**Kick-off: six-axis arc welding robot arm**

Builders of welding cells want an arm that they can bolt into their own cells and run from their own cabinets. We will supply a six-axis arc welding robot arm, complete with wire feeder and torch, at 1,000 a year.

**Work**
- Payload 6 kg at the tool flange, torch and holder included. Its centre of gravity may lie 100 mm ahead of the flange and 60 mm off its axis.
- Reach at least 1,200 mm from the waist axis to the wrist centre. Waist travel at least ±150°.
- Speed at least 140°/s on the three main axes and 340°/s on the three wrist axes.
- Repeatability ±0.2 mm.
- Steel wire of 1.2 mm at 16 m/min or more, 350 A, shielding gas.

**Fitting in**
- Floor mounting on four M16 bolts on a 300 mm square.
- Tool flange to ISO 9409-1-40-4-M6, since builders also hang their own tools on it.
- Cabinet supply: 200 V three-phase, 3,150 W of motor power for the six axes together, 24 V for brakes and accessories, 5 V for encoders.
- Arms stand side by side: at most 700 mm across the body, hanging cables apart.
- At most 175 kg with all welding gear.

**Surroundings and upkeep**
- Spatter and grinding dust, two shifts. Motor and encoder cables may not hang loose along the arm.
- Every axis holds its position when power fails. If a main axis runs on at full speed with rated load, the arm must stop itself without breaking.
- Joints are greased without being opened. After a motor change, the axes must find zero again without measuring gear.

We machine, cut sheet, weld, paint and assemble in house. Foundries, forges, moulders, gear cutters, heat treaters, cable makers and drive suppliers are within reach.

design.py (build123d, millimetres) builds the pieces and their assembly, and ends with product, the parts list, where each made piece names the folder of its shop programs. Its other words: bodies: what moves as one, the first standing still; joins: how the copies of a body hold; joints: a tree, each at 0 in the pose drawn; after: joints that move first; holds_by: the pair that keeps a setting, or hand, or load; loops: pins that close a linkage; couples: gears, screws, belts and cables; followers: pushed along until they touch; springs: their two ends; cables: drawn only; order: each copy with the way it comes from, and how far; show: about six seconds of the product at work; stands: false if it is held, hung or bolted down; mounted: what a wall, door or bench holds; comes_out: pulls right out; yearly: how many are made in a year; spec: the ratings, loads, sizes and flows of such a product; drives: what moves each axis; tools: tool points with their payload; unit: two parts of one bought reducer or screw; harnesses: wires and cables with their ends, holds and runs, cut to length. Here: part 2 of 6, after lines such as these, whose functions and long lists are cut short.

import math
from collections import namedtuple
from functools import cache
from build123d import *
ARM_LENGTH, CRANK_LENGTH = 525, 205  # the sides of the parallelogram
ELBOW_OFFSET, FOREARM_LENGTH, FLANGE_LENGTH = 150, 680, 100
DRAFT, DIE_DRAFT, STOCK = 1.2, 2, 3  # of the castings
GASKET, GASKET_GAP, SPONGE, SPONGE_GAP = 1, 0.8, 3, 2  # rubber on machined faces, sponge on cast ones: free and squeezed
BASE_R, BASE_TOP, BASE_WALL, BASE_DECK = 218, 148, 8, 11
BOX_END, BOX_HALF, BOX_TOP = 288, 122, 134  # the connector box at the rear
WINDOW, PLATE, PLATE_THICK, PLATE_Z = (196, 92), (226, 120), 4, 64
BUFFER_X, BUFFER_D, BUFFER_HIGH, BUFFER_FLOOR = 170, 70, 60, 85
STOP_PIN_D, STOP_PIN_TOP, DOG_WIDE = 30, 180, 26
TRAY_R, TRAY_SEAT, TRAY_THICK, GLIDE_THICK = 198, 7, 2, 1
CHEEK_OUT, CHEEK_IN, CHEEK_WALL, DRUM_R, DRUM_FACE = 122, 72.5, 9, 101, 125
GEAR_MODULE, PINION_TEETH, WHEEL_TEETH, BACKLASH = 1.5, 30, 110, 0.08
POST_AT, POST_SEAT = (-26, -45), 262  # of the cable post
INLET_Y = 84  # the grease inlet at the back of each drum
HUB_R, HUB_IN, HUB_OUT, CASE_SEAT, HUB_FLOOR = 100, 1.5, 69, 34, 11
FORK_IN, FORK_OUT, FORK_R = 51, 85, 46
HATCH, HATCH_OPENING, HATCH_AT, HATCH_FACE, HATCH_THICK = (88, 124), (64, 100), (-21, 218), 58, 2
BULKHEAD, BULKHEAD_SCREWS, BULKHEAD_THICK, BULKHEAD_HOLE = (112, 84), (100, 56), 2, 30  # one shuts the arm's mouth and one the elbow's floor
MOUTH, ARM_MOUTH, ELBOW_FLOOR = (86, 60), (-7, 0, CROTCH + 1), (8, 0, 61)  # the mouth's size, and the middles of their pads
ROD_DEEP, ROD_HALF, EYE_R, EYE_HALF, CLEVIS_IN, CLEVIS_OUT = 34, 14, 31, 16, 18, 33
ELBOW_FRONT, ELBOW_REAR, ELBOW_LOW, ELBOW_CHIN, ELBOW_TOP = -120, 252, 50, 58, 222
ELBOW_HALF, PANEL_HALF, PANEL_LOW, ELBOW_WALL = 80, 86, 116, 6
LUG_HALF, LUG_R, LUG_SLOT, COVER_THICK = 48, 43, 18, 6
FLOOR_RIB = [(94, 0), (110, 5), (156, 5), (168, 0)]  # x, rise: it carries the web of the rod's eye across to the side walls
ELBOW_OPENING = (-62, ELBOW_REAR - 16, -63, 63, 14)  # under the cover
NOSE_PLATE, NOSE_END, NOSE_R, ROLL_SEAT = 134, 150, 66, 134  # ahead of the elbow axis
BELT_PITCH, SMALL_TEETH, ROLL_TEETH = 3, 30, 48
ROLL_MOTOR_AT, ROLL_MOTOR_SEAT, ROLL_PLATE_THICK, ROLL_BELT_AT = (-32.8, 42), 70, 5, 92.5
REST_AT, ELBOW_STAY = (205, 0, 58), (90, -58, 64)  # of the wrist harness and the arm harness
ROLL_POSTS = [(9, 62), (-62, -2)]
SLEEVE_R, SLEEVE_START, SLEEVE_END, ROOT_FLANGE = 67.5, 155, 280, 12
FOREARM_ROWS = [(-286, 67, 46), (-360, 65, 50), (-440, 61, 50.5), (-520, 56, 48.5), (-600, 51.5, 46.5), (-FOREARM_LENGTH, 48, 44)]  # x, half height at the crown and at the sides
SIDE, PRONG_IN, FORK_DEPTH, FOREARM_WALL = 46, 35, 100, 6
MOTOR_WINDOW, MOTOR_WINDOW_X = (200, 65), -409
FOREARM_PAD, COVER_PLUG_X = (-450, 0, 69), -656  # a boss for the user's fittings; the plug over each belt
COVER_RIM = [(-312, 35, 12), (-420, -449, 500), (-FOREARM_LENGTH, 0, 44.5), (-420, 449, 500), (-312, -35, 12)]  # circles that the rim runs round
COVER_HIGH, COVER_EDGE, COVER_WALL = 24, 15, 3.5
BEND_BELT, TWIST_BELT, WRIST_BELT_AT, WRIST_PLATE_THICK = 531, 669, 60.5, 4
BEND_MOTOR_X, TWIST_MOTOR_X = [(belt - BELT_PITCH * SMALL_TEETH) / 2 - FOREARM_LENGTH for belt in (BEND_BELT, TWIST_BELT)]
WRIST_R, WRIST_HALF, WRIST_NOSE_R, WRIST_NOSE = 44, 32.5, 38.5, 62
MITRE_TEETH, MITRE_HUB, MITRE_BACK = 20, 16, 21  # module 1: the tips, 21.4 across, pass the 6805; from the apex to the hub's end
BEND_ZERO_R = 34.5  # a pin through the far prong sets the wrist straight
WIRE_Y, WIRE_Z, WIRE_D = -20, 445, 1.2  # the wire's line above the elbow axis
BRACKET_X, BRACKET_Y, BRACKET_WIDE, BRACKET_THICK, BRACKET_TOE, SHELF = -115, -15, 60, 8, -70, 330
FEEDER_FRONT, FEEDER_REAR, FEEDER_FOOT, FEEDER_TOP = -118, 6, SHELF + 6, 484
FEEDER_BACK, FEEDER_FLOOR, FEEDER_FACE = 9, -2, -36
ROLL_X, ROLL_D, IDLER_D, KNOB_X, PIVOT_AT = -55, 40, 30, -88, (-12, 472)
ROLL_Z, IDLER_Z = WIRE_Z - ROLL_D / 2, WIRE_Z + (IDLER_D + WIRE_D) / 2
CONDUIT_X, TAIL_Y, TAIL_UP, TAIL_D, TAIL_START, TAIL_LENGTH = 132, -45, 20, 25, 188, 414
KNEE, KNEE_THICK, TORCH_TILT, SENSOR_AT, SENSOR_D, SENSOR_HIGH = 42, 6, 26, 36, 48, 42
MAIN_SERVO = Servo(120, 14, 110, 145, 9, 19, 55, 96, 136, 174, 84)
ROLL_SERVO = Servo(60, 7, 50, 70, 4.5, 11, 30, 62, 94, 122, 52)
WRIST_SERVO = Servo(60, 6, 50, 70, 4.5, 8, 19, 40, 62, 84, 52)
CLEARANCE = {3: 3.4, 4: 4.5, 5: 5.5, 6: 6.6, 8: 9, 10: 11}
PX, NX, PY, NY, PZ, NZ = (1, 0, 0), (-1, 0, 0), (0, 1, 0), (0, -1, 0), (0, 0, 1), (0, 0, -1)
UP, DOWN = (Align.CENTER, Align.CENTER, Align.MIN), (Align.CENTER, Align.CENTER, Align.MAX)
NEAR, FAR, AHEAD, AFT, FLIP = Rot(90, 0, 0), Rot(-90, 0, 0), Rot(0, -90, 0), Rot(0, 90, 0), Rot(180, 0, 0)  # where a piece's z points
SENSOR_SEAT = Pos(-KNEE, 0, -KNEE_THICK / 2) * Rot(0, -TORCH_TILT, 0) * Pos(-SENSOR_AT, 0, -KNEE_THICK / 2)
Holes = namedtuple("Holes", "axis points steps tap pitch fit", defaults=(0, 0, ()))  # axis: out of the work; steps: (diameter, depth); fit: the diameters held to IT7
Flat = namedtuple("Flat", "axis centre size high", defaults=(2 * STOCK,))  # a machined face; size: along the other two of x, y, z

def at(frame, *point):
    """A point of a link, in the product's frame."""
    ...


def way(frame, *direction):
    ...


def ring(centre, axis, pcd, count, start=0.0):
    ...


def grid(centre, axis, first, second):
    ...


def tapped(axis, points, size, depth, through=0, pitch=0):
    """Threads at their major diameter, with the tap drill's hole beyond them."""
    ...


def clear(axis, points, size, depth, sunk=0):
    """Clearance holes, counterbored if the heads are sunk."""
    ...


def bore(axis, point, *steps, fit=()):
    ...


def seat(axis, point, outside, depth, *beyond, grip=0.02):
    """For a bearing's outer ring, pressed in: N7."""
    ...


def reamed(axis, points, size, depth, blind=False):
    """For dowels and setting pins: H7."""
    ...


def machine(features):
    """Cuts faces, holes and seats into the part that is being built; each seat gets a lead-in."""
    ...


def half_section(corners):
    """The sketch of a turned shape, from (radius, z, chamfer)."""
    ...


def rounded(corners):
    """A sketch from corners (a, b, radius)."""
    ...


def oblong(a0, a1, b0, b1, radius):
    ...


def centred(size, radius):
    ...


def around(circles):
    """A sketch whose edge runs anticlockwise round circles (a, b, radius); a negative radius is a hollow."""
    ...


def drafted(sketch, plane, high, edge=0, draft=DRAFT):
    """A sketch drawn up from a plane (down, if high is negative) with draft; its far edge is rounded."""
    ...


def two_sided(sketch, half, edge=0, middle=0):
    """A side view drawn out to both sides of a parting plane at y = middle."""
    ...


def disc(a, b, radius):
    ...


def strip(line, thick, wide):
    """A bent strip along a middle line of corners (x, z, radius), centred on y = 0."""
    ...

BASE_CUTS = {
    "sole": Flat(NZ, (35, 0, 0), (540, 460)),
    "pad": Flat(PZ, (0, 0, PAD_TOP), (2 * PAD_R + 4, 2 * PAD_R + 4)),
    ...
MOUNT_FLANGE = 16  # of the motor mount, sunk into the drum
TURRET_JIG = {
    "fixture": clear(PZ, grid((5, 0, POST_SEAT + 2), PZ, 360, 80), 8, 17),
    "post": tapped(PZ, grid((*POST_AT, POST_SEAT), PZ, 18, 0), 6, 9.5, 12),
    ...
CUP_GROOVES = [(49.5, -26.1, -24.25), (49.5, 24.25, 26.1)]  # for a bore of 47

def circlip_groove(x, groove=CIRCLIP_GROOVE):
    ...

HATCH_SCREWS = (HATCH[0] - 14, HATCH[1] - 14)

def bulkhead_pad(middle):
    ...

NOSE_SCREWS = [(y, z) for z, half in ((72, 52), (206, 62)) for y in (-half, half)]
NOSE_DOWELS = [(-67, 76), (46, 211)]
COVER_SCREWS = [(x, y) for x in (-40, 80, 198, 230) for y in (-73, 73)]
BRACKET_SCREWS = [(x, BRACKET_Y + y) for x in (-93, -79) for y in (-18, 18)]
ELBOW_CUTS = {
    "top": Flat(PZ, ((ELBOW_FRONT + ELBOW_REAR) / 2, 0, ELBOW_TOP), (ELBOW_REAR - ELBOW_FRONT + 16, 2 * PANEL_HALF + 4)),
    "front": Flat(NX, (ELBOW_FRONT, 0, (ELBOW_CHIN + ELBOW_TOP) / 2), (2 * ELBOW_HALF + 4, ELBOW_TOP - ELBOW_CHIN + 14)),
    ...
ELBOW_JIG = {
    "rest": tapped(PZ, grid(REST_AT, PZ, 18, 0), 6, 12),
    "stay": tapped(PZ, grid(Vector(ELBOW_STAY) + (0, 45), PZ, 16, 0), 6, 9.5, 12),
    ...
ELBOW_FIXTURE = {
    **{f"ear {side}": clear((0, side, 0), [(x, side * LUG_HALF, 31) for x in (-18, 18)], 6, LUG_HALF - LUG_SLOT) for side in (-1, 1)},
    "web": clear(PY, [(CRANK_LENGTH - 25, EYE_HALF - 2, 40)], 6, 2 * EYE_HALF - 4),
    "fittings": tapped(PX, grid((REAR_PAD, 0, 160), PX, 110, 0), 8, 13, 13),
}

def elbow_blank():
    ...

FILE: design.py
@cache
def elbow_slot():
    """The cables' way up through the lug."""
    return two_sided(rounded([(-75, -70, 8), (75, -70, 8), (75, -30, 8), (34, 14, 8), (56, 75, 8), (-30, 75, 8), (-36, -6, 8), (-75, -36, 8)]), LUG_SLOT, 5)


@cache
def elbow_room():
    half = ELBOW_HALF - ELBOW_WALL
    rib = [(x, ELBOW_LOW + ELBOW_WALL + rise, 20) for x, rise in FLOOR_RIB]
    with BuildPart() as room:
        add(two_sided(rounded([(-94, ELBOW_CHIN + 4, 10), (20, ELBOW_LOW + ELBOW_WALL, 100), *rib, (ELBOW_REAR - 7, ELBOW_LOW + ELBOW_WALL, 10), (ELBOW_REAR - 7, ELBOW_TOP - 17, 10), (-94, ELBOW_TOP - 17, 10)]), half, 6))
        mouth = [(36, 68, 6), (44, 85, 6), (half - 0.5, 85, 4), (half - 0.5, 186, 6), (40, 202, 6)]
        extrude(Plane.YZ.offset(ELBOW_FRONT - 10) * rounded(mouth + [(-y, z, r) for y, z, r in mouth[::-1]]), 50, dir=PX)
        extrude(Plane.XY.offset(ELBOW_TOP - 25) * oblong(*ELBOW_OPENING), 35)
        add(bulkhead_pad(ELBOW_FLOOR), mode=Mode.SUBTRACT)
        add(elbow_slot())
        extrude(Plane.XY.offset(REST_AT[2]) * oblong(REST_AT[0] - 32, REST_AT[0] + 26, -15, 15, 5), -10, mode=Mode.SUBTRACT)
        x, y, z = ELBOW_STAY
        extrude(Plane.XY.offset(z) * oblong(x - 18, x + 42, y + 20, y + 72, 5), -12, mode=Mode.SUBTRACT)
    return room.part


def make_elbow_housing():
    with BuildPart() as housing:
        add(elbow_blank())
        add(elbow_room(), mode=Mode.SUBTRACT)
        machine(ELBOW_CUTS | ELBOW_JIG | ELBOW_FIXTURE)
        circlip_groove(CRANK_LENGTH)
        for groove in CUP_GROOVES:
            circlip_groove(0, groove)
    return housing.part


NOSE_CUTS = {
    "back": Flat(NZ, (-10, 0, -ELBOW_FRONT), (172, 168)),
    "end": Flat(PZ, (0, 0, NOSE_END), (2 * NOSE_R + 8, 2 * NOSE_R + 8)),
    "seat": bore(PZ, (0, 0, NOSE_END), (117, NOSE_END - ROLL_SEAT), (90, NOSE_END + ELBOW_FRONT), fit=(90,)),
    "reducer": tapped(PZ, ring((0, 0, ROLL_SEAT), PZ, 102, 12), 4, 8.5),
    "screws": Holes(PZ, [(z - ELBOW_OFFSET, y, NOSE_PLATE + 2) for y, z in NOSE_SCREWS], [(14, 6)]),
    "screw holes": clear(NZ, [(z - ELBOW_OFFSET, y, -ELBOW_FRONT) for y, z in NOSE_SCREWS], 8, NOSE_PLATE + 2 + ELBOW_FRONT),
    "dowels": Holes(NZ, [(z - ELBOW_OFFSET, y, -ELBOW_FRONT) for y, z in NOSE_DOWELS], [(6, NOSE_PLATE + 2 + ELBOW_FRONT)], fit=(6,)),
    "posts": tapped(NZ, [(x, y, -ELBOW_FRONT) for x, y in ROLL_POSTS], 5, 11.5, 13.5),
    "zero mark": bore(PZ, (NOSE_R + 1, 0, NOSE_END), (3, 6)),
}


@cache
def nose_casting():
    back = -ELBOW_FRONT - STOCK
    with BuildPart() as casting:
        add(drafted(oblong(ELBOW_CHIN - ELBOW_OFFSET, ELBOW_TOP - ELBOW_OFFSET, -ELBOW_HALF, ELBOW_HALF, 14), Plane.XY.offset(back), NOSE_PLATE + 2 - back, 6, DIE_DRAFT))
        revolve(half_section([(0, NOSE_PLATE), (NOSE_R + 4, NOSE_PLATE - 4), (NOSE_R, NOSE_END + STOCK), (0, NOSE_END + STOCK)]), Axis.Z)
        revolve(half_section([(0, back), (41, back), (42, ROLL_SEAT + STOCK), (54.5, ROLL_SEAT + STOCK), (55.5, NOSE_END + STOCK), (0, NOSE_END + STOCK)]), Axis.Z, mode=Mode.SUBTRACT)
    return casting.part


def make_elbow_nose():
    with BuildPart() as nose:
        add(nose_casting())
        machine(NOSE_CUTS)
    return nose.part


# ================================================================ forearm and wrist
ROOT_SCREWS = (40, 112)  # pitch in height and across
ROOT_PORT, ROOT_WALL = (-SLEEVE_END - 6, 0, 0), 10
SLEEVE = [(13, SLEEVE_START), (38, SLEEVE_START), (38, 151, 0.8), (58, 151, 0.8), (58, 159), (SLEEVE_R, 159, 2), (SLEEVE_R, SLEEVE_END, 0.8), (42, SLEEVE_END),
          (42, SLEEVE_END + 5, 0.8), (37, SLEEVE_END + 5, 1), (37, 215), (13, 215)]
SLEEVE_ROOM = [(0, SLEEVE_START + 12), (SLEEVE_R - 6, SLEEVE_START + 12, 8), (SLEEVE_R - 6, SLEEVE_END - 19, 6), (0, SLEEVE_END - 19)]
SLEEVE_CUTS = {
    "output": clear(NZ, ring((0, 0, SLEEVE_START), NZ, 57, 12), 4, 12),
    "forearm": tapped(PZ, grid((0, 0, SLEEVE_END), PZ, *ROOT_SCREWS), 6, 14.5),
    "dowel": reamed(PZ, [(0, ROOT_SCREWS[1] / 2, SLEEVE_END)], 6, 10, blind=True),
    "zero mark": bore(NZ, (SLEEVE_R + 0.5, 0, 159), (3, 7)),
}


def make_forearm_sleeve():
    with BuildPart() as sleeve:
        revolve(half_section(SLEEVE), Axis.Z)
        revolve(Plane.XZ * rounded(SLEEVE_ROOM), Axis.Z, mode=Mode.SUBTRACT)
        machine(SLEEVE_CUTS)
    return sleeve.part


SIDE_SCREWS = [(x, z * side) for x, z in ((-311, 37), (-425, 43), (-497, 42), (-569, 40), (-640, 38.5)) for side in (-1, 1)]
WRIST_PLATE_SCREWS = (26, 76)
FOREARM_CUTS = {
    **{f"side {side}": Flat((0, side, 0), (-SLEEVE_END - ROOT_FLANGE - 225, side * SIDE, 0), (450, 130), 24) for side in (-1, 1)},
    "root": Flat(PX, (-SLEEVE_END, 0, 0), (2 * SLEEVE_R + 4, 2 * SLEEVE_R + 4)),
    "pilot": bore(PX, (-SLEEVE_END, 0, 0), (84, 6), fit=(84,)),
    "port": bore(PX, ROOT_PORT, (22, ROOT_WALL)),
    "dowel": reamed(PX, [(-SLEEVE_END, ROOT_SCREWS[1] / 2, 0)], 6, ROOT_FLANGE),
    "zero": reamed(PY, [(BEND_ZERO_R - FOREARM_LENGTH, SIDE, 0)], 4, SIDE - PRONG_IN),
    "earth": tapped(NY, [(-390, -SIDE, -38.5)], 5, 9.5, 12),
    "root screws": clear(PX, grid((-SLEEVE_END, 0, 0), PX, *ROOT_SCREWS[::-1]), 6, ROOT_FLANGE),
    "reducer seat": bore(NY, (-FOREARM_LENGTH, -SIDE, 0), (62, SIDE - PRONG_IN), fit=(62,)),
    "reducer": tapped(NY, ring((-FOREARM_LENGTH, -SIDE, 0), NY, 69, 8, 22.5), 3, 9, SIDE - PRONG_IN),
    "cartridge seat": bore(PY, (-FOREARM_LENGTH, SIDE, 0), (40, SIDE - PRONG_IN), fit=(40,)),
    "cartridge": tapped(PY, ring((-FOREARM_LENGTH, SIDE, 0), PY, 52, 4, 45), 4, 9, SIDE - PRONG_IN),
    **{f"cover {side}": tapped((0, side, 0), [(x, side * SIDE, z) for x, z in SIDE_SCREWS], 4, 7.5) for side in (-1, 1)},
    **{f"plate {side}": tapped((0, side, 0), grid((x, side * SIDE, 0), PY, *WRIST_PLATE_SCREWS), 4, 8.5, 12) for side, x in ((-1, BEND_MOTOR_X), (1, TWIST_MOTOR_X))},
}
FOREARM_JIG = {"fittings": tapped(PZ, grid(FOREARM_PAD, PZ, 0, 32), 6, 8)}


def barrel(x, crown, edge, half):
    """The forearm's section: flat sides, arched above and below."""
    arcs = [Edge.make_three_point_arc((x, -half * k, edge * k), (x, 0, crown * k), (x, half * k, edge * k)) for k in (1, -1)]
    return Face(Wire([arcs[0], Edge.make_line(arcs[0] @ 1, arcs[1] @ 0), arcs[1], Edge.make_line(arcs[1] @ 1, arcs[0] @ 0)]))


@cache
def forearm_blank():
    half, (tip, crown, edge) = SIDE + STOCK, FOREARM_ROWS[-1]
    with BuildPart() as blank:
        loft([barrel(*row, half) for row in FOREARM_ROWS])
        with BuildSketch(Plane.YZ.offset(tip)):  # the round end about the wrist axis
            with BuildLine():
                ThreePointArc((-half, edge), (0, crown), (half, edge))
                Polyline((half, edge), (half, 0), (-half, 0), (-half, edge))
            make_face()
        revolve(axis=Axis((tip, 0, 0), NY), revolution_arc=180)
        root = Solid.make_cylinder(SLEEVE_R, 40, Plane(AHEAD).offset(SLEEVE_END - 10))
        add(root & two_sided(oblong(-SLEEVE_END - ROOT_FLANGE - STOCK, STOCK - SLEEVE_END, -80, 80, 3), SLEEVE_R + 1))
        x, _, z = FOREARM_PAD
        add(two_sided(oblong(x - 12, x + 12, z - 20, z, 4), 28, 2))
    return blank.part


@cache
def forearm_openings():
    gap = two_sided(oblong(-FOREARM_LENGTH - 80, FORK_DEPTH - FOREARM_LENGTH, -80, 80, 10), WRIST_NOSE_R + 1.5, 5)
    x, (long, high) = MOTOR_WINDOW_X, MOTOR_WINDOW
    return gap, two_sided(oblong(x - long / 2, x + long / 2, -high / 2 - 0.5, high / 2 + 0.5, 8), SIDE + 30)


@cache
def forearm_gap():
    """The room in which the wrist swings, between the bosses of the prongs."""
    with BuildPart() as gap:
        add(forearm_openings()[0])
        for side in (-1, 1):
            add(drafted(disc(-FOREARM_LENGTH, 0, 42), Plane.XZ.offset(side * SIDE), side * (PRONG_IN - SIDE), 2), mode=Mode.SUBTRACT)
    return gap.part


@cache
def forearm_room():
    rows = [(-296, *FOREARM_ROWS[0][1:]), *FOREARM_ROWS[1:4], (FORK_DEPTH - FOREARM_LENGTH + 7, 52.5, 47)]
    with BuildPart() as room:
        loft([barrel(x, crown - FOREARM_WALL, (crown + edge) / 2 - FOREARM_WALL, PRONG_IN) for x, crown, edge in rows], ruled=True)
        add(forearm_openings()[1])
    return room.part


def make_forearm():
    with BuildPart() as forearm:
        add(forearm_blank())
        add(forearm_room(), mode=Mode.SUBTRACT)
        add(forearm_gap(), mode=Mode.SUBTRACT)
        machine(FOREARM_CUTS | FOREARM_JIG)
    return forearm.part


SIDE_COVER_CUTS = {
    "rim": Flat(NZ, (-510, 0, GASKET_GAP), (440, 110)),
    "screws": clear(PZ, [(x, y, COVER_HIGH) for x, y in SIDE_SCREWS], 4, COVER_HIGH, 10),
    "plug": bore(PZ, (COVER_PLUG_X, 0, COVER_HIGH), (25, 1.5), (16, COVER_WALL)),  # the belt is tried through it
}
COVER_PARTING = Plane.XY.offset(-2)


def side_cover_bosses():
    return [oblong(x - 7, x + 7 + 8 * (x == SIDE_SCREWS[0][0]), *sorted((y - math.copysign(7, y), y * 1.5)), 6) for x, y in SIDE_SCREWS]


def side_cover_blank():
    return drafted(around(COVER_RIM), COVER_PARTING, COVER_HIGH + 2, COVER_EDGE)


@cache
def side_cover_room():
    with BuildPart() as room:
        add(drafted(around([(x, y, r - COVER_WALL) for x, y, r in COVER_RIM]), COVER_PARTING, COVER_HIGH + 2 - COVER_WALL, COVER_EDGE - COVER_WALL))
        for boss in side_cover_bosses():
            add(drafted(boss, Plane.XY.offset(COVER_HIGH), -COVER_HIGH - 3), mode=Mode.SUBTRACT)
    return room.part


def make_forearm_cover():
    with BuildPart() as cover:
        add(side_cover_blank())
        add(side_cover_room(), mode=Mode.SUBTRACT)
        machine(SIDE_COVER_CUTS)
    return cover.part


WRIST_OUTPUT = 24  # the bend reducer's output face, from the middle
WRIST_CUTS = {
    "nose": Flat(NZ, (0, 0, -WRIST_NOSE), (2 * WRIST_NOSE_R + 4, 2 * WRIST_NOSE_R + 4)),
    "output seat": bore(NY, (0, -WRIST_HALF, 0), (64, 5), (47, WRIST_HALF - WRIST_OUTPUT), fit=(47,)),
    "bearing seat": seat(PY, (0, WRIST_HALF, 0), 37, 11.5, (35, WRIST_HALF + WRIST_OUTPUT - 6)),
    "output": clear(NY, ring((0, -WRIST_OUTPUT, 0), NY, 26, 8), 4, 6),
    "shaft seat": bore(NZ, (0, 0, -WRIST_NOSE), (40, 6), (28, WRIST_NOSE - 8), fit=(40, 28)),
    "reducer": tapped(NZ, ring((0, 0, -WRIST_NOSE), NZ, 69, 8, 22.5), 3, 7),
    "zero": reamed(PY, [(0, WRIST_HALF, BEND_ZERO_R)], 4, 6, blind=True),
    "zero mark": bore(NZ, (WRIST_NOSE_R, 0, -WRIST_NOSE), (3, 6)),
}
WRIST_PORTS = {name: tapped(tuple(out), [out * WRIST_R], 10, 11, WRIST_R - 16, 1) for name, out in (("grease in", Vector(PX)), ("grease out", Vector(1, 0, 1).normalized()))}


@cache
def wrist_room():
    """For the two shafts"""
    return drafted(disc(0, 0, 14), Plane.XZ, 15, 4) + drafted(disc(0, 0, 14), Plane.XZ, -WRIST_HALF - 18) + two_sided(oblong(-8, 8, -WRIST_NOSE - 25, 0, 7.5), 8, 6)


@cache
def wrist_blank():
    with BuildPart() as casting:
        add(two_sided(disc(0, 0, WRIST_R), WRIST_HALF, 6))
        add(two_sided(oblong(-37, 37, -WRIST_NOSE + 7, 0, 26), WRIST_HALF - 1, 22))
        revolve(half_section([(0, -WRIST_NOSE - 4), (WRIST_NOSE_R, -WRIST_NOSE - 4), (WRIST_NOSE_R, -51), (32, -48), (30, -20), (0, -20)]), Axis.Z)
        add(two_sided(oblong(-60, 60, -WRIST_NOSE - STOCK, 60, 5), 45), mode=Mode.INTERSECT)
    return casting.part


def make_wrist_body():
    with BuildPart() as wrist:
        add(wrist_blank())
        add(wrist_room(), mode=Mode.SUBTRACT)
        machine(WRIST_CUTS | WRIST_PORTS)
    return wrist.part


# ================================================================ turned pieces of the joints: (radius, z, chamfer)
WAIST_TUBE = [(22, 126, 2), (38, 126, 0.5), (38, 130), (24.98, 130), (24.98, 258, 1), (22, 258, 1)]
TUBE_GROOVE = (23.5, 139, 141.8)  # for the O-ring: radius, from, to
WAIST_TUBE_CUTS = {"screws": clear(NZ, ring((0, 0, 126), NZ, 66, 4, 45), 4, 4)}
TUBE_GUARD = [(20.5, -12, 0.5), (22.04, -12, 0.5), (22.04, 0), (25, 0), (25, 3, 0.5), (22.5, 3), (21.1, 2.2), (20.5, 0.5)]  # it steadies the cable tube at each mouth
# The cable tube turns with the turret. It takes the harness down untwisted to a drum, on which a flat spiral winds and unwinds
CABLE_TUBE_D, CABLE_TUBE_WALL, CABLE_TUBE_LOW, COLLAR_HALF, COLLAR_THICK = 40, 2, TRAY_SEAT + 4, 30, 10
COLLAR_TOP, CABLE_DRUM_R, SPIRAL_Z = POST_SEAT + COLLAR_THICK, 42, 24
TUBE_WINDOW = {"window": Flat(PY, (0, 2, 87), (CABLE_TUBE_D + 2, 66), CABLE_TUBE_D / 2 - 1)}
CABLE_TUBE_CUTS = {name: bore(PX, (CABLE_TUBE_D / 2, 0, z), (d, CABLE_TUBE_D)) for name, z, d in (("collar", COLLAR_TOP - COLLAR_THICK / 2, 5.1), ("drum", SPIRAL_Z, 8.1))}
TUBE_COLLAR_CUTS = {f"screw {side}": tapped((side, 0, 0), [(side * COLLAR_HALF, 0, COLLAR_THICK / 2)], 5, 11, 11) for side in (-1, 1)}  # their tips enter the tube's wall
TUBE_COLLAR_HOLES = {"stay": clear(PZ, [(x, y, COLLAR_THICK) for x, y, _ in TURRET_JIG["stay"].points], 6, COLLAR_THICK)}
CABLE_DRUM = [(CABLE_TUBE_D / 2 + 0.1, CABLE_TUBE_LOW), (CABLE_DRUM_R, CABLE_TUBE_LOW, 1), (CABLE_DRUM_R, 30), (CABLE_DRUM_R - 6, 36), (CABLE_TUBE_D / 2 + 0.1, 36, 0.8)]
DRUM_TIE = -45  # degrees
CABLE_DRUM_CUTS = {"pin": bore(PX, (CABLE_DRUM_R, 0, SPIRAL_Z), (7.9, 2 * CABLE_DRUM_R)), "tie": bore(NZ, at(Rot(0, 0, DRUM_TIE), CABLE_DRUM_R - 9, 0, CABLE_TUBE_LOW), (8, 25))}
BUFFER_TOP = BUFFER_FLOOR + BUFFER_HIGH
STOP_PIN = [(0, BUFFER_FLOOR + 5), (STOP_PIN_D / 2, BUFFER_FLOOR + 5, 2), (STOP_PIN_D / 2, BUFFER_TOP), (19, BUFFER_TOP), (19, BASE_TOP, 0.5), (STOP_PIN_D / 2, BASE_TOP), (STOP_PIN_D / 2, STOP_PIN_TOP, 2), (0, STOP_PIN_TOP)]
WHEEL_FACE, PINION_FACE, PINION_TOP = (222, 236), (221, 237), 257
WHEEL_R, PINION_R = [GEAR_MODULE * (teeth + 2) / 2 for teeth in (WHEEL_TEETH, PINION_TEETH)]
WAIST_WHEEL = [(28, 224), (45, 224), (45, WHEEL_FACE[0], 0.5), (WHEEL_R, WHEEL_FACE[0]), (WHEEL_R, WHEEL_FACE[1]), (72, WHEEL_FACE[1], 1), (72, 231, 1), (28, 231, 0.5)]
WAIST_WHEEL_CUTS = {"screws": clear(PZ, ring((0, 0, 231), PZ, 76, 8), 5, 7)}
WAIST_PINION = [(9.5, PINION_FACE[0], 0.5), (PINION_R, PINION_FACE[0]), (PINION_R, PINION_FACE[1]), (19, PINION_FACE[1], 0.8), (19, PINION_TOP, 1), (9.5, PINION_TOP, 0.5)]
WAIST_PINION_CUTS = {"set screw": tapped(PX, [(19, 0, 247)], 5, 8, 8)}
MOUNT_FLOOR, MOUNT_FACE, MOUNT_SEAT = 98, 70, DRUM_FACE - MOUNT_FLANGE
MOTOR_MOUNT = [(18, 61, 0.8), (28.99, 61, 0.8), (28.99, MOUNT_FACE), (64.98, MOUNT_FACE, 1), (64.98, MOUNT_SEAT), (88, MOUNT_SEAT, 0.5), (88, DRUM_FACE, 1),
               (55, DRUM_FACE, 0.8), (55, 118), (52, 118), (52, MOUNT_FLOOR), (23.5, MOUNT_FLOOR, 0.8), (23.5, MOUNT_FLOOR - 7), (18, MOUNT_FLOOR - 7)]  # the grease goes in between the seal and the reducer
MOUNT_GROOVE = (27, 64, 67.4)  # for the O-ring: radius, from, to
MOTOR_MOUNT_CUTS = {
    "drum": clear(PZ, ring((0, 0, DRUM_FACE), PZ, 156, 8, 22.5), 8, MOUNT_FLANGE, 9),
    "carrier": clear(PZ, ring((0, 0, MOUNT_FLOOR), PZ, 84, 8, 22.5), 10, MOUNT_FLOOR - MOUNT_FACE),
    "dowels": reamed(PZ, ring((0, 0, MOUNT_FLOOR), PZ, 80, 2, 90), 10, MOUNT_FLOOR - MOUNT_FACE),
    "motor": tapped(PZ, ring((0, 0, DRUM_FACE), PZ, MAIN_SERVO.pcd, 4, 45), 8, MOUNT_FLANGE, MOUNT_FLANGE),
}
MOUNT_PORT = {"grease inlet": tapped(PX, [(65, 0, INLET_Y)], 8, 10, 48, 1)}
BOLT_RING = (42, 102, 5)  # it spreads the carrier screws' load over the casting, and keeps the seal in: bore, outside, thickness
STEADY_PIN = [(0, -7.8), (24.99, -7.8, 0.5), (24.99, 0), (27, 0), (27, HUB_IN), (20.025, HUB_IN), (20.025, HUB_FLOOR, 0.8), (0, HUB_FLOOR)]
SHIM = 0.5  # under each cap, picked by thickness to preload the taper bearings
CAP_SEAT, CAP_R, CONE_BACK = FORK_OUT + 1 + SHIM, 40, 41
ELBOW_PIN = [(0, 26), (12.495, 26, 1), (12.495, CONE_BACK), (15, CONE_BACK, 0.5), (15, FORK_IN), (17.99, FORK_IN, 1), (17.99, CAP_SEAT), (CAP_R, CAP_SEAT, 0.5), (CAP_R, CAP_SEAT + 12, 2),
             (23, CAP_SEAT + 12), (21, CAP_SEAT + 14), (0, CAP_SEAT + 14)]  # it slides in its cone
ELBOW_PIN_CUTS = {
    "screws": clear(PZ, ring((0, 0, CAP_SEAT + 12), PZ, 62, 4, 45), 6, 12, 7),
    "jacking": tapped(PZ, ring((0, 0, CAP_SEAT + 12), PZ, 62, 2), 6, 12, 12),
    "grease": tapped(PZ, [(0, 0, ELBOW_PIN[-1][1])], 10, 10, ELBOW_PIN[-1][1] - ELBOW_PIN[0][1], 1),  # in behind the rollers, and out under the seal's lip
}
LINK_THREAD = (67.5, 85.5)  # its end passes the far cheek with 5 to spare
LINK_PIN = [(0, -6), (14, -6, 1), (14, 0), (9.995, 0), (9.995, 64, 1), (4.8, 64), (4.8, LINK_THREAD[0]), (6, LINK_THREAD[0]), (6, LINK_THREAD[1], 1.2), (0, LINK_THREAD[1])]
LINK_PIN_CUTS = {f"flat {side}": Flat((side, 0, 0), (side * 12, 0, -4), (20, 10)) for side in (-1, 1)}
LINK_SPACER = [(10.1, 0, 0.3), (13, 0, 0.3), (13, CLEVIS_IN - 12, 0.3), (10.1, CLEVIS_IN - 12, 0.3)]
ROLL_TUBE = [(11, 80, 0.6), (12.8, 80, 0.5), (12.8, 151), (13.3, 154), (13.3, 154.8), (13, 154.8), (13, 167), (17, 167), (17, 170, 0.5), (11, 170, 0.6)]
BELT_LAND, BELT_BACK = 0.38, 0.8  # HTD 3M, from the pitch line
ROLL_PULLEY_R = ROLL_TEETH * BELT_PITCH / math.tau - BELT_LAND
ROLL_PULLEY = [(14.5, 87.7, 0.3), (ROLL_PULLEY_R, 87.7), (ROLL_PULLEY_R, 97.3), (25, 97.3), (25, 103.5, 0.5), (21, 103.5, 0.4), (21, 100.5), (14.5, 100.5)]
ROLL_PULLEY_CUTS = {"screws": clear(NZ, ring((0, 0, 87.7), NZ, 35.5, 6), 3, 12.8)}
CARTRIDGE = [(9.505, 21.2, 0.3), (12.49, 21.2, 0.5), (12.49, WRIST_HALF - 4), (14, WRIST_HALF - 4, 0.6), (14, PRONG_IN), (19.99, PRONG_IN, 0.8), (19.99, SIDE), (31, SIDE), (31, 51, 0.5),
             (11.5, 51), (11.5, 49), (9.505, 49, 0.3), (9.505, 44), (7.5, 44), (7.5, 33), (8.5, 33), (8.5, 29.5), (9.505, 29.5)]
CARTRIDGE_CUTS = {"screws": clear(PZ, ring((0, 0, 51), PZ, 52, 4, 45), 4, 5)}
CROSS_SHAFT = [(0, 9), (3.995, 9, 0.4), (3.995, MITRE_BACK), (6, MITRE_BACK), (6, 24.5), (5.002, 24.5), (5.002, 48.8, 0.4), (3.995, 48.8), (3.995, 65, 0.4), (0, 65)]
CROSS_SHAFT_CUTS = {"gear flat": Flat(PX, (3.5, 0, 17.5), (8, 5)), "pulley flat": Flat(PX, (3.5, 0, WRIST_BELT_AT), (8, 5))}
TWIST_BEARINGS, TWIST_SCREW = (22, 38), 53  # two 6900 against the land between them; the set screw on the reducer's input
TWIST_CARTRIDGE = [(11.005, 22, 0.3), (13.99, 22, 0.6), (13.99, WRIST_NOSE - 6), (19.9, WRIST_NOSE - 6, 0.3), (19.9, WRIST_NOSE - 3, 0.3), (11.5, WRIST_NOSE - 3, 0.3), (11.5, 45), (11.005, 44.5),
                   (11.005, 38), (9.5, 38), (9.5, 28), (11.005, 28)]  # the reducer's pilot clamps its flange
TWIST_GROOVE = (12.5, 31.6, 34.4)  # for the O-ring: radius, from, to
TWIST_CARTRIDGE_CUTS = {"key hole": bore(PX, (14, 0, TWIST_SCREW), (4, 3))}
TWIST_SHAFT = [(0, 9), (3.995, 9, 0.4), (3.995, 22.2), (5.002, 22.2, 0.3), (5.002, 44), (6.8, 44), (6.8, 45), (9, 46), (9, 60, 0.5), (4, 60, 0.4), (4, 48), (0, 48)]
TWIST_SHAFT_CUTS = {"gear flat": CROSS_SHAFT_CUTS["gear flat"], "set screw": tapped(PX, [(9, 0, TWIST_SCREW)], 3, 6, 6)}
TOOL_FLANGE = [(0, 6), (12.5, 6), (12.5, 0, 0.5), (24.99, 0, 0.5), (24.99, 5), (31, 5, 1), (31, 13.5, 0.5), (23.5, 13.5, 0.3), (23.5, 12), (0, 12)]  # ISO 9409-1-40-4-M6
FLANGE_SCREWS = [(18 * math.cos(math.radians(a)), 18 * math.sin(math.radians(a))) for a in (75, 105, 165, 195, 255, 285)]
TOOL_FLANGE_CUTS = {
    "tool": tapped(NZ, ring((0, 0, 0), NZ, 40, 4, 45), 6, 13.5, 13.5),
    "dowel": bore(NZ, (20, 0, 0), (6, 7), (5.8, 8), fit=(6,)),
    "output": clear(NZ, [(x, y, 0) for x, y in FLANGE_SCREWS], 3, 12, 5),
    "zero mark": bore(PZ, (31.5, 0, 13.5), (3, 6)),
}


def involute_flank(teeth, module, backlash):
    """(radius, half the tooth's angle) from root to tip, at 20 degrees."""
    pitch = module * teeth / 2
    base = pitch * math.cos(math.radians(20))
    roll = lambda r: math.tan(math.acos(min(base / r, 1))) - math.acos(min(base / r, 1))
    return [(r, (math.pi * module / 2 - backlash) / (2 * pitch) + roll(pitch) - roll(r)) for r in (pitch - 1.25 * module, pitch, pitch + module)]


def spur_outline(teeth, phase=0.0):
    flank, edges = involute_flank(teeth, GEAR_MODULE, BACKLASH), []
    side = lambda k, hand: [Vector(r, 0).rotate(Axis.Z, 360 * (k + phase) / teeth + hand * math.degrees(a)) for r, a in flank]
    for k in range(teeth):
        rise, fall = side(k, -1), side(k, 1)[::-1]
        edges += [Edge.make_three_point_arc(*rise), Edge.make_line(rise[-1], fall[0]), Edge.make_three_point_arc(*fall), Edge.make_line(fall[-1], side(k + 1, -1)[0])]
    return Face(Wire(edges))


def keyway(width, reach, low, high):
    with Locations((reach / 2, 0, low)):
        Box(reach, width, high - low, align=UP, mode=Mode.SUBTRACT)


def ring_groove(radius, low, high):
    revolve(half_section([(radius, low), (radius + 3, low), (radius + 3, high), (radius, high)]), Axis.Z, mode=Mode.SUBTRACT)


def belt_grooves(teeth, low, high):
    """The tooth gaps of an HTD 3M pulley; one lies on the y axis."""
    rim = teeth * BELT_PITCH / math.tau - BELT_LAND
    gap = Solid.extrude(Plane.XY.offset(low) * around([(rim - 0.25, 0, 1), (rim + 0.4, 0, 1)]), (0, 0, high - low))
    with PolarLocations(0, teeth, 90):
        add(gap, mode=Mode.SUBTRACT)


def make_waist_tube():
    with BuildPart() as tube:
        revolve(half_section(WAIST_TUBE), Axis.Z)
        ring_groove(*TUBE_GROOVE)
        machine(WAIST_TUBE_CUTS)
    return tube.part


def make_tube_guard():
    with BuildPart() as guard:
        revolve(half_section(TUBE_GUARD), Axis.Z)
    return guard.part


def make_cable_tube():
    with BuildPart() as tube:
        revolve(half_section(sleeve(CABLE_TUBE_D - 2 * CABLE_TUBE_WALL, CABLE_TUBE_D, CABLE_TUBE_LOW, COLLAR_TOP)), Axis.Z)
        machine(TUBE_WINDOW | CABLE_TUBE_CUTS)
    return tube.part


def make_tube_collar():
    side = [(COLLAR_HALF, -28, 18), (COLLAR_HALF, 20, 10), (19, 34, 10), (19, 56, 5)]
    with BuildPart() as collar:
        with BuildSketch():
            add(rounded(side + [(-x, y, r) for x, y, r in side[::-1]]))
            Circle(CABLE_TUBE_D / 2 + 0.25, mode=Mode.SUBTRACT)
        extrude(amount=COLLAR_THICK)
        machine(TUBE_COLLAR_HOLES | TUBE_COLLAR_CUTS)
    return collar.part


def make_cable_drum():
    with BuildPart() as drum:
        revolve(half_section(CABLE_DRUM), Axis.Z)
        machine(CABLE_DRUM_CUTS)
    return drum.part


def make_stop_pin():
    with BuildPart() as pin:
        revolve(half_section(STOP_PIN), Axis.Z)
    return pin.part


def make_waist_wheel():
    with BuildPart() as wheel:
        revolve(half_section(WAIST_WHEEL), Axis.Z)
        extrude(Plane.XY.offset(WHEEL_FACE[0]) * spur_outline(WHEEL_TEETH), 20, dir=PZ, mode=Mode.INTERSECT)
        machine(WAIST_WHEEL_CUTS)
    return wheel.part


def make_waist_pinion():
    with BuildPart() as pinion:
        revolve(half_section(WAIST_PINION), Axis.Z)
        extrude(Plane.XY.offset(PINION_FACE[0]) * spur_outline(PINION_TEETH), 40, dir=PZ, mode=Mode.INTERSECT)
        keyway(6, 12.3, PINION_FACE[0], PINION_TOP)  # DIN 6885
        machine(WAIST_PINION_CUTS)
    return pinion.part


def make_motor_mount():
    with BuildPart() as mount:
        revolve(half_section(MOTOR_MOUNT), Axis.Z)
        ring_groove(*MOUNT_GROOVE)
        machine(MOTOR_MOUNT_CUTS | MOUNT_PORT)
    return mount.part


def holed_ring(inside, outside, thick, holes):
    with BuildPart() as washer:
        with BuildSketch():
            Circle(outside / 2)
            Circle(inside / 2, mode=Mode.SUBTRACT)
            with Locations(*[(point.X, point.Y) for point in holes.points]):
                Circle(holes.steps[-1][0] / 2, mode=Mode.SUBTRACT)
        extrude(amount=thick)
    return washer.part


def make_bolt_ring():
    return holed_ring(*BOLT_RING, MOTOR_MOUNT_CUTS["carrier"])


def make_preload_shim():
    return holed_ring(36.5, 2 * CAP_R, SHIM, ELBOW_PIN_CUTS["screws"])


def make_steady_pin():
    with BuildPart() as pin:
        revolve(half_section(STEADY_PIN), Axis.Z)
    return pin.part


def make_elbow_pin():
    with BuildPart() as pin:
        revolve(half_section(ELBOW_PIN), Axis.Z)
        machine(ELBOW_PIN_CUTS)
    return pin.part


def make_link_pin():
    with BuildPart() as pin:
        revolve(half_section(LINK_PIN), Axis.Z)
        machine(LINK_PIN_CUTS)
    return pin.part


def make_link_spacer():
    with BuildPart() as spacer:
        revolve(half_section(LINK_SPACER), Axis.Z)
    return spacer.part


def make_roll_tube():
    with BuildPart() as tube:
        revolve(half_section(ROLL_TUBE), Axis.Z)
    return tube.part

def make_roll_pulley():
    with BuildPart() as pulley:
        revolve(half_section(ROLL_PULLEY), Axis.Z)
        belt_grooves(ROLL_TEETH, ROLL_PULLEY[1][1], ROLL_PULLEY[2][1])
        machine(ROLL_PULLEY_CUTS)
    return pulley.part


def make_wrist_cartridge():
    with BuildPart() as cartridge:
        revolve(half_section(CARTRIDGE), Axis.Z)
        machine(CARTRIDGE_CUTS)
    return cartridge.part


def make_cross_shaft():
    with BuildPart() as shaft:
        revolve(half_section(CROSS_SHAFT), Axis.Z)
        machine(CROSS_SHAFT_CUTS)
    return shaft.part


def make_twist_cartridge():
    with BuildPart() as cartridge:
        revolve(half_section(TWIST_CARTRIDGE), Axis.Z)
        ring_groove(*TWIST_GROOVE)
        machine(TWIST_CARTRIDGE_CUTS)
    return cartridge.part


def make_twist_shaft():
    with BuildPart() as shaft:
        revolve(half_section(TWIST_SHAFT), Axis.Z)
        machine(TWIST_SHAFT_CUTS)
    return shaft.part


def make_tool_flange():
    with BuildPart() as flange:
        revolve(half_section(TOOL_FLANGE), Axis.Z)
        machine(TOOL_FLANGE_CUTS)
    return flange.part


# ================================================================ plates and brackets
SOCKET_SIZES = [(-76, (35, 85), (32, 103)), (-18, (35, 65), (32, 83))]  # x, cut-out, screws of heavy-duty housings: 16B for power, 10B for signals
BOARD, BOARD_AT, BOARD_SCREWS, BOARD_LIFT = (44, 60), (70, 12), (35, 51), 5
GAS_AT, CELL_CLIP_AT = (22, -32), (14, 14)
CONNECTOR_PLATE_CUTS = {
    "screws": clear(PZ, [(y, z - PLATE_Z, PLATE_THICK) for _, y, z in BASE_CUTS["plate"].points], 5, PLATE_THICK),
}
CONNECTOR_PLATE_TAPS = {
    "gas": tapped(PZ, [(*GAS_AT, PLATE_THICK)], 14, PLATE_THICK, PLATE_THICK, 1),
    "sockets": tapped(PZ, [p for x, _, pitch in SOCKET_SIZES for p in grid((x, 0, PLATE_THICK), PZ, *pitch)], 4, PLATE_THICK, PLATE_THICK),
    "board": tapped(PZ, grid((*BOARD_AT, PLATE_THICK), PZ, *BOARD_SCREWS), 3, PLATE_THICK, PLATE_THICK),
    "clip": tapped(PZ, [(*CELL_CLIP_AT, PLATE_THICK)], 4, PLATE_THICK, PLATE_THICK),
}


def make_connector_plate():
    with BuildPart() as plate:
        with BuildSketch():
            RectangleRounded(*PLATE, 6)
            for x, cutout, _ in SOCKET_SIZES:
                with Locations((x, 0)):
                    RectangleRounded(*cutout, 2, mode=Mode.SUBTRACT)
        extrude(amount=PLATE_THICK)
        machine(CONNECTOR_PLATE_CUTS | CONNECTOR_PLATE_TAPS)
    return plate.part


def tray(thick):
    with BuildPart() as cover:
        with BuildSketch() as outline:
            Circle(TRAY_R)
            add(oblong(120, BOX_END - 17, -BOX_HALF + 12, BOX_HALF - 12, 10))
            fillet(outline.vertices().filter_by(lambda corner: 120 < corner.X < TRAY_R), 10)
            with Locations(*[(point.X, point.Y) for point in BASE_CUTS["cover"].points]):
                Circle(CLEARANCE[5] / 2, mode=Mode.SUBTRACT)
        extrude(amount=thick)
    return cover.part


def make_base_cover():
    return tray(TRAY_THICK)


def make_glide_sheet():
    return tray(GLIDE_THICK)


def make_bulkhead():
    with BuildPart() as plate:
        with BuildSketch():
            RectangleRounded(*BULKHEAD, 6)
            with Locations((-ELBOW_FLOOR[0], 0)):  # in line with the elbow's axis
                Circle(BULKHEAD_HOLE / 2, mode=Mode.SUBTRACT)
            with GridLocations(*BULKHEAD_SCREWS, 2, 2):
                Circle(CLEARANCE[4] / 2, mode=Mode.SUBTRACT)
        extrude(amount=BULKHEAD_THICK)
    return plate.part


def make_battery_board():
    with BuildPart() as board:
        with BuildSketch():
            Rectangle(*BOARD)
            with GridLocations(*BOARD_SCREWS, 2, 2):
                Circle(1.6, mode=Mode.SUBTRACT)
        extrude(amount=1.6)
    return board.part


def make_arm_cover():
    with BuildPart() as cover:
        with BuildSketch():
            RectangleRounded(*HATCH, 6)
            with GridLocations(*HATCH_SCREWS, 2, 2):
                Circle(CLEARANCE[4] / 2, mode=Mode.SUBTRACT)
        extrude(amount=HATCH_THICK)
    return cover.part


SADDLE_SPOTS = [(x, y) for x, y in COVER_SCREWS if x > TAIL_START and y < 0]
SADDLE_REACH, SADDLE_EAR, SADDLE_THICK = TAIL_Y - SADDLE_SPOTS[0][1], 24, 12
ELBOW_COVER_TAPS = {"saddles": tapped(PZ, [(x, TAIL_Y + SADDLE_REACH, COVER_THICK) for x, _ in SADDLE_SPOTS], 6, COVER_THICK, COVER_THICK)}


def elbow_cover_outline():
    half = BRACKET_WIDE / 2 + 1.5
    notch = oblong(ELBOW_FRONT - 10, BRACKET_TOE + 2, BRACKET_Y - half, BRACKET_Y + half, 2)
    edge = [(ELBOW_FRONT, ELBOW_HALF - 1, 5), (10, PANEL_HALF - 1, 100), (ELBOW_REAR, PANEL_HALF - 1, 8)]
    return (rounded([(x, -y, r) for x, y, r in edge] + edge[::-1]) - notch).face()


def make_elbow_cover():
    with BuildPart() as cover:
        with BuildSketch():
            add(elbow_cover_outline())
            with Locations(*COVER_SCREWS):
                Circle(CLEARANCE[6] / 2, mode=Mode.SUBTRACT)
        extrude(amount=COVER_THICK)
        machine(ELBOW_COVER_TAPS)
    return cover.part


def gasket(outline, opening, spots, size, thick=GASKET):
    """A frame with holes for screws of that size"""
    with BuildPart() as frame:
        with BuildSketch():
            add(outline)
            add(opening, mode=Mode.SUBTRACT)
            with Locations(*spots):
                Circle(CLEARANCE[size] / 2, mode=Mode.SUBTRACT)
        extrude(amount=thick)
    return frame.part


def make_elbow_gasket():
    return gasket(elbow_cover_outline(), oblong(*ELBOW_OPENING), COVER_SCREWS, 6)


def make_arm_gasket():
    return gasket(centred(HATCH, 6), centred(HATCH_OPENING, 12), grid((0, 0, 0), PZ, *HATCH_SCREWS), 4)


def make_forearm_gasket():
    opening = around([(x, y, r - COVER_WALL) for x, y, r in COVER_RIM]) - side_cover_bosses()
    return gasket(around(COVER_RIM), opening, SIDE_SCREWS, 4)


def make_connector_gasket():
    return gasket(centred(PLATE, 6), centred(WINDOW, 11), [(x, y) for x, y, _ in CONNECTOR_PLATE_CUTS["screws"].points], 5)


def make_bulkhead_gasket():
    return gasket(centred(BULKHEAD, 6), centred(MOUTH, 16), grid((0, 0, 0), PZ, *BULKHEAD_SCREWS), 4, SPONGE)


ROLL_BELT_ANGLE = math.degrees(math.atan2(*ROLL_MOTOR_AT[::-1]))
ROLL_PLATE = [(-64, 72, 4), (-64, 12), (-73, 2, 6), (-67, -15, 7), (-52, -10, 6), (-24, 11, 20), (-2, 14, 5), (0, 44, 10), (21, 54, 6), (16, 72, 6)]
ROLL_PLATE_TAPS = {"motor": tapped(PZ, ring((*ROLL_MOTOR_AT, ROLL_PLATE_THICK), PZ, ROLL_SERVO.pcd, 4, 45), 4, ROLL_PLATE_THICK, ROLL_PLATE_THICK)}
WRIST_PLATE = [(30, 30, 3), (22, 31, 3), (20, 43, 4)]  # a quarter
WRIST_PLATE_TAPS = {"motor": tapped(PZ, ring((0, 0, WRIST_PLATE_THICK), PZ, WRIST_SERVO.pcd, 4, 45), 4, WRIST_PLATE_THICK, WRIST_PLATE_THICK)}


def make_roll_motor_plate():
    with BuildPart() as plate:
        with BuildSketch():
            add(rounded(ROLL_PLATE))
            with Locations(ROLL_MOTOR_AT):
                Circle(ROLL_SERVO.pilot / 2 + 0.15, mode=Mode.SUBTRACT)
            with Locations(*ROLL_POSTS):  # slots to tighten the belt
                SlotCenterToCenter(3, CLEARANCE[5], ROLL_BELT_ANGLE, mode=Mode.SUBTRACT)
        extrude(amount=ROLL_PLATE_THICK)
        machine(ROLL_PLATE_TAPS)
    return plate.part


def make_wrist_motor_plate():
    half = WRIST_PLATE + [(-x, y, r) for x, y, r in WRIST_PLATE[::-1]]
    with BuildPart() as plate:
        with BuildSketch():
            add(rounded(half + [(-x, -y, r) for x, y, r in half]))
            Circle(WRIST_SERVO.pilot / 2 + 0.15, mode=Mode.SUBTRACT)
            with GridLocations(*WRIST_PLATE_SCREWS, 2, 2):  # slots to tighten the belt
                SlotCenterToCenter(4, CLEARANCE[4], mode=Mode.SUBTRACT)
        extrude(amount=WRIST_PLATE_THICK)
        machine(WRIST_PLATE_TAPS)
    return plate.part


# Bent strips: the middle line (x, z, radius), thickness, width, holes.
Strip = namedtuple("Strip", "line thick wide cuts")
CABLE_STAY = Strip([(56, 2), (17, 2, 6), (17, 42)], 4, 32, {"screws": clear(PZ, grid((45, 0, 4), PZ, 0, 16), 6, 4), "tie": bore(NX, (15, 0, 19), (8, 4))})
CABLE_POST = Strip([(18, 3), (-28, 3, 10), (-28, 58, 10), (-70, 58)], 6, 30, {"screws": clear(PZ, grid((0, 0, 6), PZ, 18, 0), 6, 6)})
CABLE_REST = Strip([(20, 2), (-26, 2, 6), (-26, 82, 6), (-66, 82)], 4, 22, {"screws": clear(PZ, grid((0, 0, 4), PZ, 18, 0), 6, 4)})
DECK = ELBOW_TOP + GASKET_GAP + COVER_THICK
FEEDER_SCREWS, CONDUIT_SCREWS = [(-86, BRACKET_Y), (-54, BRACKET_Y - 13), (-54, BRACKET_Y + 13)], [(x, WIRE_Y) for x in (-30, -12)]
FEEDER_BRACKET = Strip([(BRACKET_TOE, ELBOW_TOP + 4), (BRACKET_X, ELBOW_TOP + 4, 16), (BRACKET_X, SHELF - 4, 16), (FEEDER_REAR, SHELF - 4)], BRACKET_THICK, BRACKET_WIDE, {
    "foot": clear(PZ, [(x, y - BRACKET_Y, ELBOW_TOP + BRACKET_THICK) for x, y in BRACKET_SCREWS], 6, BRACKET_THICK),
    "feeder and key holes": Holes(PZ, [(x, y - BRACKET_Y, SHELF) for x, y in FEEDER_SCREWS + BRACKET_SCREWS], [(9, BRACKET_THICK)]),
    "conduit arm": tapped(PZ, [(x, y - BRACKET_Y, SHELF) for x, y in CONDUIT_SCREWS], 6, BRACKET_THICK, BRACKET_THICK)})
CONDUIT_ARM = Strip([(-40, SHELF - 12), (24, SHELF - 12, 16), (CONDUIT_X, 362, 16), (CONDUIT_X, WIRE_Z + 18)], BRACKET_THICK, 32, {
    "screws": clear(NZ, [(x, 0, SHELF - 2 * BRACKET_THICK) for x, _ in CONDUIT_SCREWS], 6, BRACKET_THICK),
    "coupling": bore(PX, (CONDUIT_X + BRACKET_THICK / 2, 0, WIRE_Z), (16.5, BRACKET_THICK))})
TORCH_BRACKET = Strip([(27, -3), (-KNEE, -3, 11), at(SENSOR_SEAT, -22, 0, 3)[::2]], KNEE_THICK, 54, {
    "flange": clear(NZ, ring((0, 0, -KNEE_THICK), NZ, 40, 4, 45), 6, KNEE_THICK),
    "dowel": bore(PZ, (20, 0, 0), (6, KNEE_THICK), fit=(6,)),
    "spigot": reamed(PZ, [(0, 0, 0)], 10, KNEE_THICK),
    "sensor dowels": reamed(tuple(way(SENSOR_SEAT, *PZ)), [at(SENSOR_SEAT, *p) for p in ring((0, 0, KNEE_THICK), PZ, 38, 2, 90)], 4, KNEE_THICK),
    "sensor": Holes(tuple(way(SENSOR_SEAT, *PZ)), [at(SENSOR_SEAT, *p) for p in ring((0, 0, KNEE_THICK), PZ, 38, 4, 45)], [(CLEARANCE[6], KNEE_THICK)])})


def bent(sizes):
    with BuildPart() as piece:
        add(strip(sizes.line, sizes.thick, sizes.wide))
        for holes in sizes.cuts.values():
            with Locations(*[Plane(tuple(point), z_dir=holes.axis).offset(-sizes.thick / 2) for point in holes.points]):
                Cylinder(holes.steps[0][0] / 2, sizes.thick + 1, mode=Mode.SUBTRACT)
    return piece.part


def make_cable_stay():
    return bent(CABLE_STAY)


def make_cable_post():
    return bent(CABLE_POST)


def make_cable_rest():
    return bent(CABLE_REST)


def make_feeder_bracket():
    return bent(FEEDER_BRACKET)


def make_conduit_arm():
    return bent(CONDUIT_ARM)


def make_torch_bracket():
    return bent(TORCH_BRACKET)


# ================================================================ wire feeder
# Only socket, guide tube, wire, roll ring and idler are live. Sleeve, roll bush, pressure arm and inlet guide insulate them from the body, and a plate parts that from the robot.
LEVER_Y, LEVER_THICK, LEVER_TOP, VALVE_AT = FEEDER_FLOOR - 1.6, 12.6, PIVOT_AT[1] + 9, (-101, 390)
POST_LOW, POST_TOP, POST_REAR, POST_FACE, POST_BORE, SLIT, SLIT_DEPTH = 429, 459, -97, -43, 20, 4, 14
FEEDER_WALL, LATCH_AT = FEEDER_BACK - FEEDER_FLOOR, (KNOB_X, FEEDER_FLOOR - 4, 460)
FEED_MOTOR_SCREWS = [(-72, 392), (-38, 392), (-55, 369)]
FEEDER_CUTS = {
    "back": Flat(PY, (-56, FEEDER_BACK, 409), (134, 158)),
    "foot": Flat(NZ, (-56, -14, FEEDER_FOOT), (134, 52)),
    "front": Flat(NX, (FEEDER_FRONT, -17, 409), (63, 158)),
    "shaft": bore(PY, (ROLL_X, FEEDER_BACK, ROLL_Z), (24, FEEDER_WALL), fit=(24,)),
    "motor": clear(PY, [(x, FEEDER_BACK, z) for x, z in FEED_MOTOR_SCREWS], 5, FEEDER_WALL),
    "pivot": tapped(PY, [(PIVOT_AT[0], FEEDER_BACK, PIVOT_AT[1])], 6, FEEDER_WALL, FEEDER_WALL),
    "valve": tapped(PY, grid((VALVE_AT[0], FEEDER_BACK, VALVE_AT[1]), PY, 0, 52), 4, FEEDER_WALL, FEEDER_WALL),
    "latch": tapped(PY, [(KNOB_X, FEEDER_BACK, LATCH_AT[2])], 5, FEEDER_BACK - LATCH_AT[1], FEEDER_BACK - LATCH_AT[1]),
    "screws": tapped(NZ, [(x, y, FEEDER_FOOT) for x, y in FEEDER_SCREWS], 6, 16, 18.5),
    "socket": bore(NX, (FEEDER_FRONT, WIRE_Y, WIRE_Z), (POST_BORE, POST_REAR - FEEDER_FRONT), fit=(POST_BORE,)),
}
PINCH_AT = ((FEEDER_FRONT + POST_REAR) / 2, POST_FACE + 7)
FEEDER_JIG = {
    "inlet": bore(PX, (FEEDER_REAR, WIRE_Y, WIRE_Z), (10, 35), fit=(10,)),
    "set screw": tapped(NY, [(-21.5, FEEDER_FACE, WIRE_Z)], 5, 15, 15),
    "pinch": clear(PZ, [(*PINCH_AT, POST_TOP)], 5, POST_TOP - WIRE_Z - 1),
    "pinch thread": tapped(PZ, [(*PINCH_AT, WIRE_Z - SLIT / 2)], 5, 14, 14),
}
PRESSURE_ARM = [(KNOB_X - 8, LEVER_TOP - 8, 2), (-76, LEVER_TOP - 8, 5), (-63, 450, 9), (-3, 465, 8), (9, LEVER_TOP, 3),  # fork, idler boss, and the heel on which it stands open
                (-60, LEVER_TOP, 5), (-64, LEVER_TOP + 14, 3), (-73, LEVER_TOP + 14, 3), (-71, LEVER_TOP, 4), (KNOB_X - 8, LEVER_TOP, 3)]  # finger tab
FORK_SLOT, STEM_D = 8, 7.5
LATCH_OPEN, ARM_OPEN = 67, 84  # degrees: the knob lies on the terminal cap, the arm's heel on the inlet post
PRESSURE_ARM_CUTS = {
    "pivot": bore(PZ, (*PIVOT_AT, LEVER_THICK), (8, LEVER_THICK), fit=(8,)),
    "axle": tapped(PZ, [(ROLL_X, IDLER_Z, LEVER_THICK)], 12, LEVER_THICK, LEVER_THICK, 1.5),  # for a steel insert
}
ROLL_RIM = ROLL_D / 2 + 0.2
ROLL_HUB = [(5, -16, 0.4), (11, -16, 0.5), (11, -7), (8.02, -7), (8.02, 7, 0.5), (5, 7, 0.4)]
ROLL_BUSH = [(8, -7, 0.3), (14, -7), (14, -4.5), (12.025, -4.5), (12.025, 7, 0.4), (8, 7)]
FEED_ROLL = [(12, -4.5, 0.4), (ROLL_RIM, -4.5, 0.5), (ROLL_RIM, 7, 0.5), (12, 7, 0.4)]
GROOVE_FLANK = math.radians(15)  # the wire wedges in a V of 30 degrees, clear of its floor
FEED_GROOVE = [(r, side * (WIRE_D / 2 / math.cos(GROOVE_FLANK) + (r - ROLL_D / 2) * math.tan(GROOVE_FLANK))) for r, side in ((ROLL_RIM, -1), (ROLL_RIM - 0.9, -1), (ROLL_RIM - 0.9, 1), (ROLL_RIM, 1))]
ROLL_HUB_CUTS = {"set screw": tapped(PX, [(11, 0, -11.5)], 5, 7, 7)}
IDLER_AXLE = [(0, -11), (4, -11, 0.8), (4, -3), (3.1, -3), (3.1, 0), (5, 0), (5, 9.5), (7.5, 9.5), (7.5, 13.5, 0.8), (0, 13.5)]
IDLER_AXLE_CUTS = {f"flat {side}": Flat((side, 0, 0), (side * 6.5, 0, 11.5), (12, 6)) for side in (-1, 1)}
SPRING_D, SPRING_WIRE, SPRING_FITTED, SPRING_FREE = 12, 1.8, 24, 31
CUP_THICK, CUP_TRAVEL, EYE_BOLT = 2.5, (-1, 5), (7, 7, 65)  # DIN 444 M6: the eye's radius and width, length
STEM_END, SPIGOT_END = LATCH_AT[2] + EYE_BOLT[0] - LEVER_TOP - CUP_TRAVEL[0], CUP_THICK + SPRING_FITTED - CUP_TRAVEL[1]
SPRING_CUP = [(3.05, STEM_END), (STEM_D / 2, STEM_END), (STEM_D / 2, 0), (7.5, 0, 1.2), (7.5, CUP_THICK), (4, CUP_THICK), (4, SPIGOT_END), (3.05, SPIGOT_END)]  # it snaps over the fork's tip; swung off, its stem stands on the eye
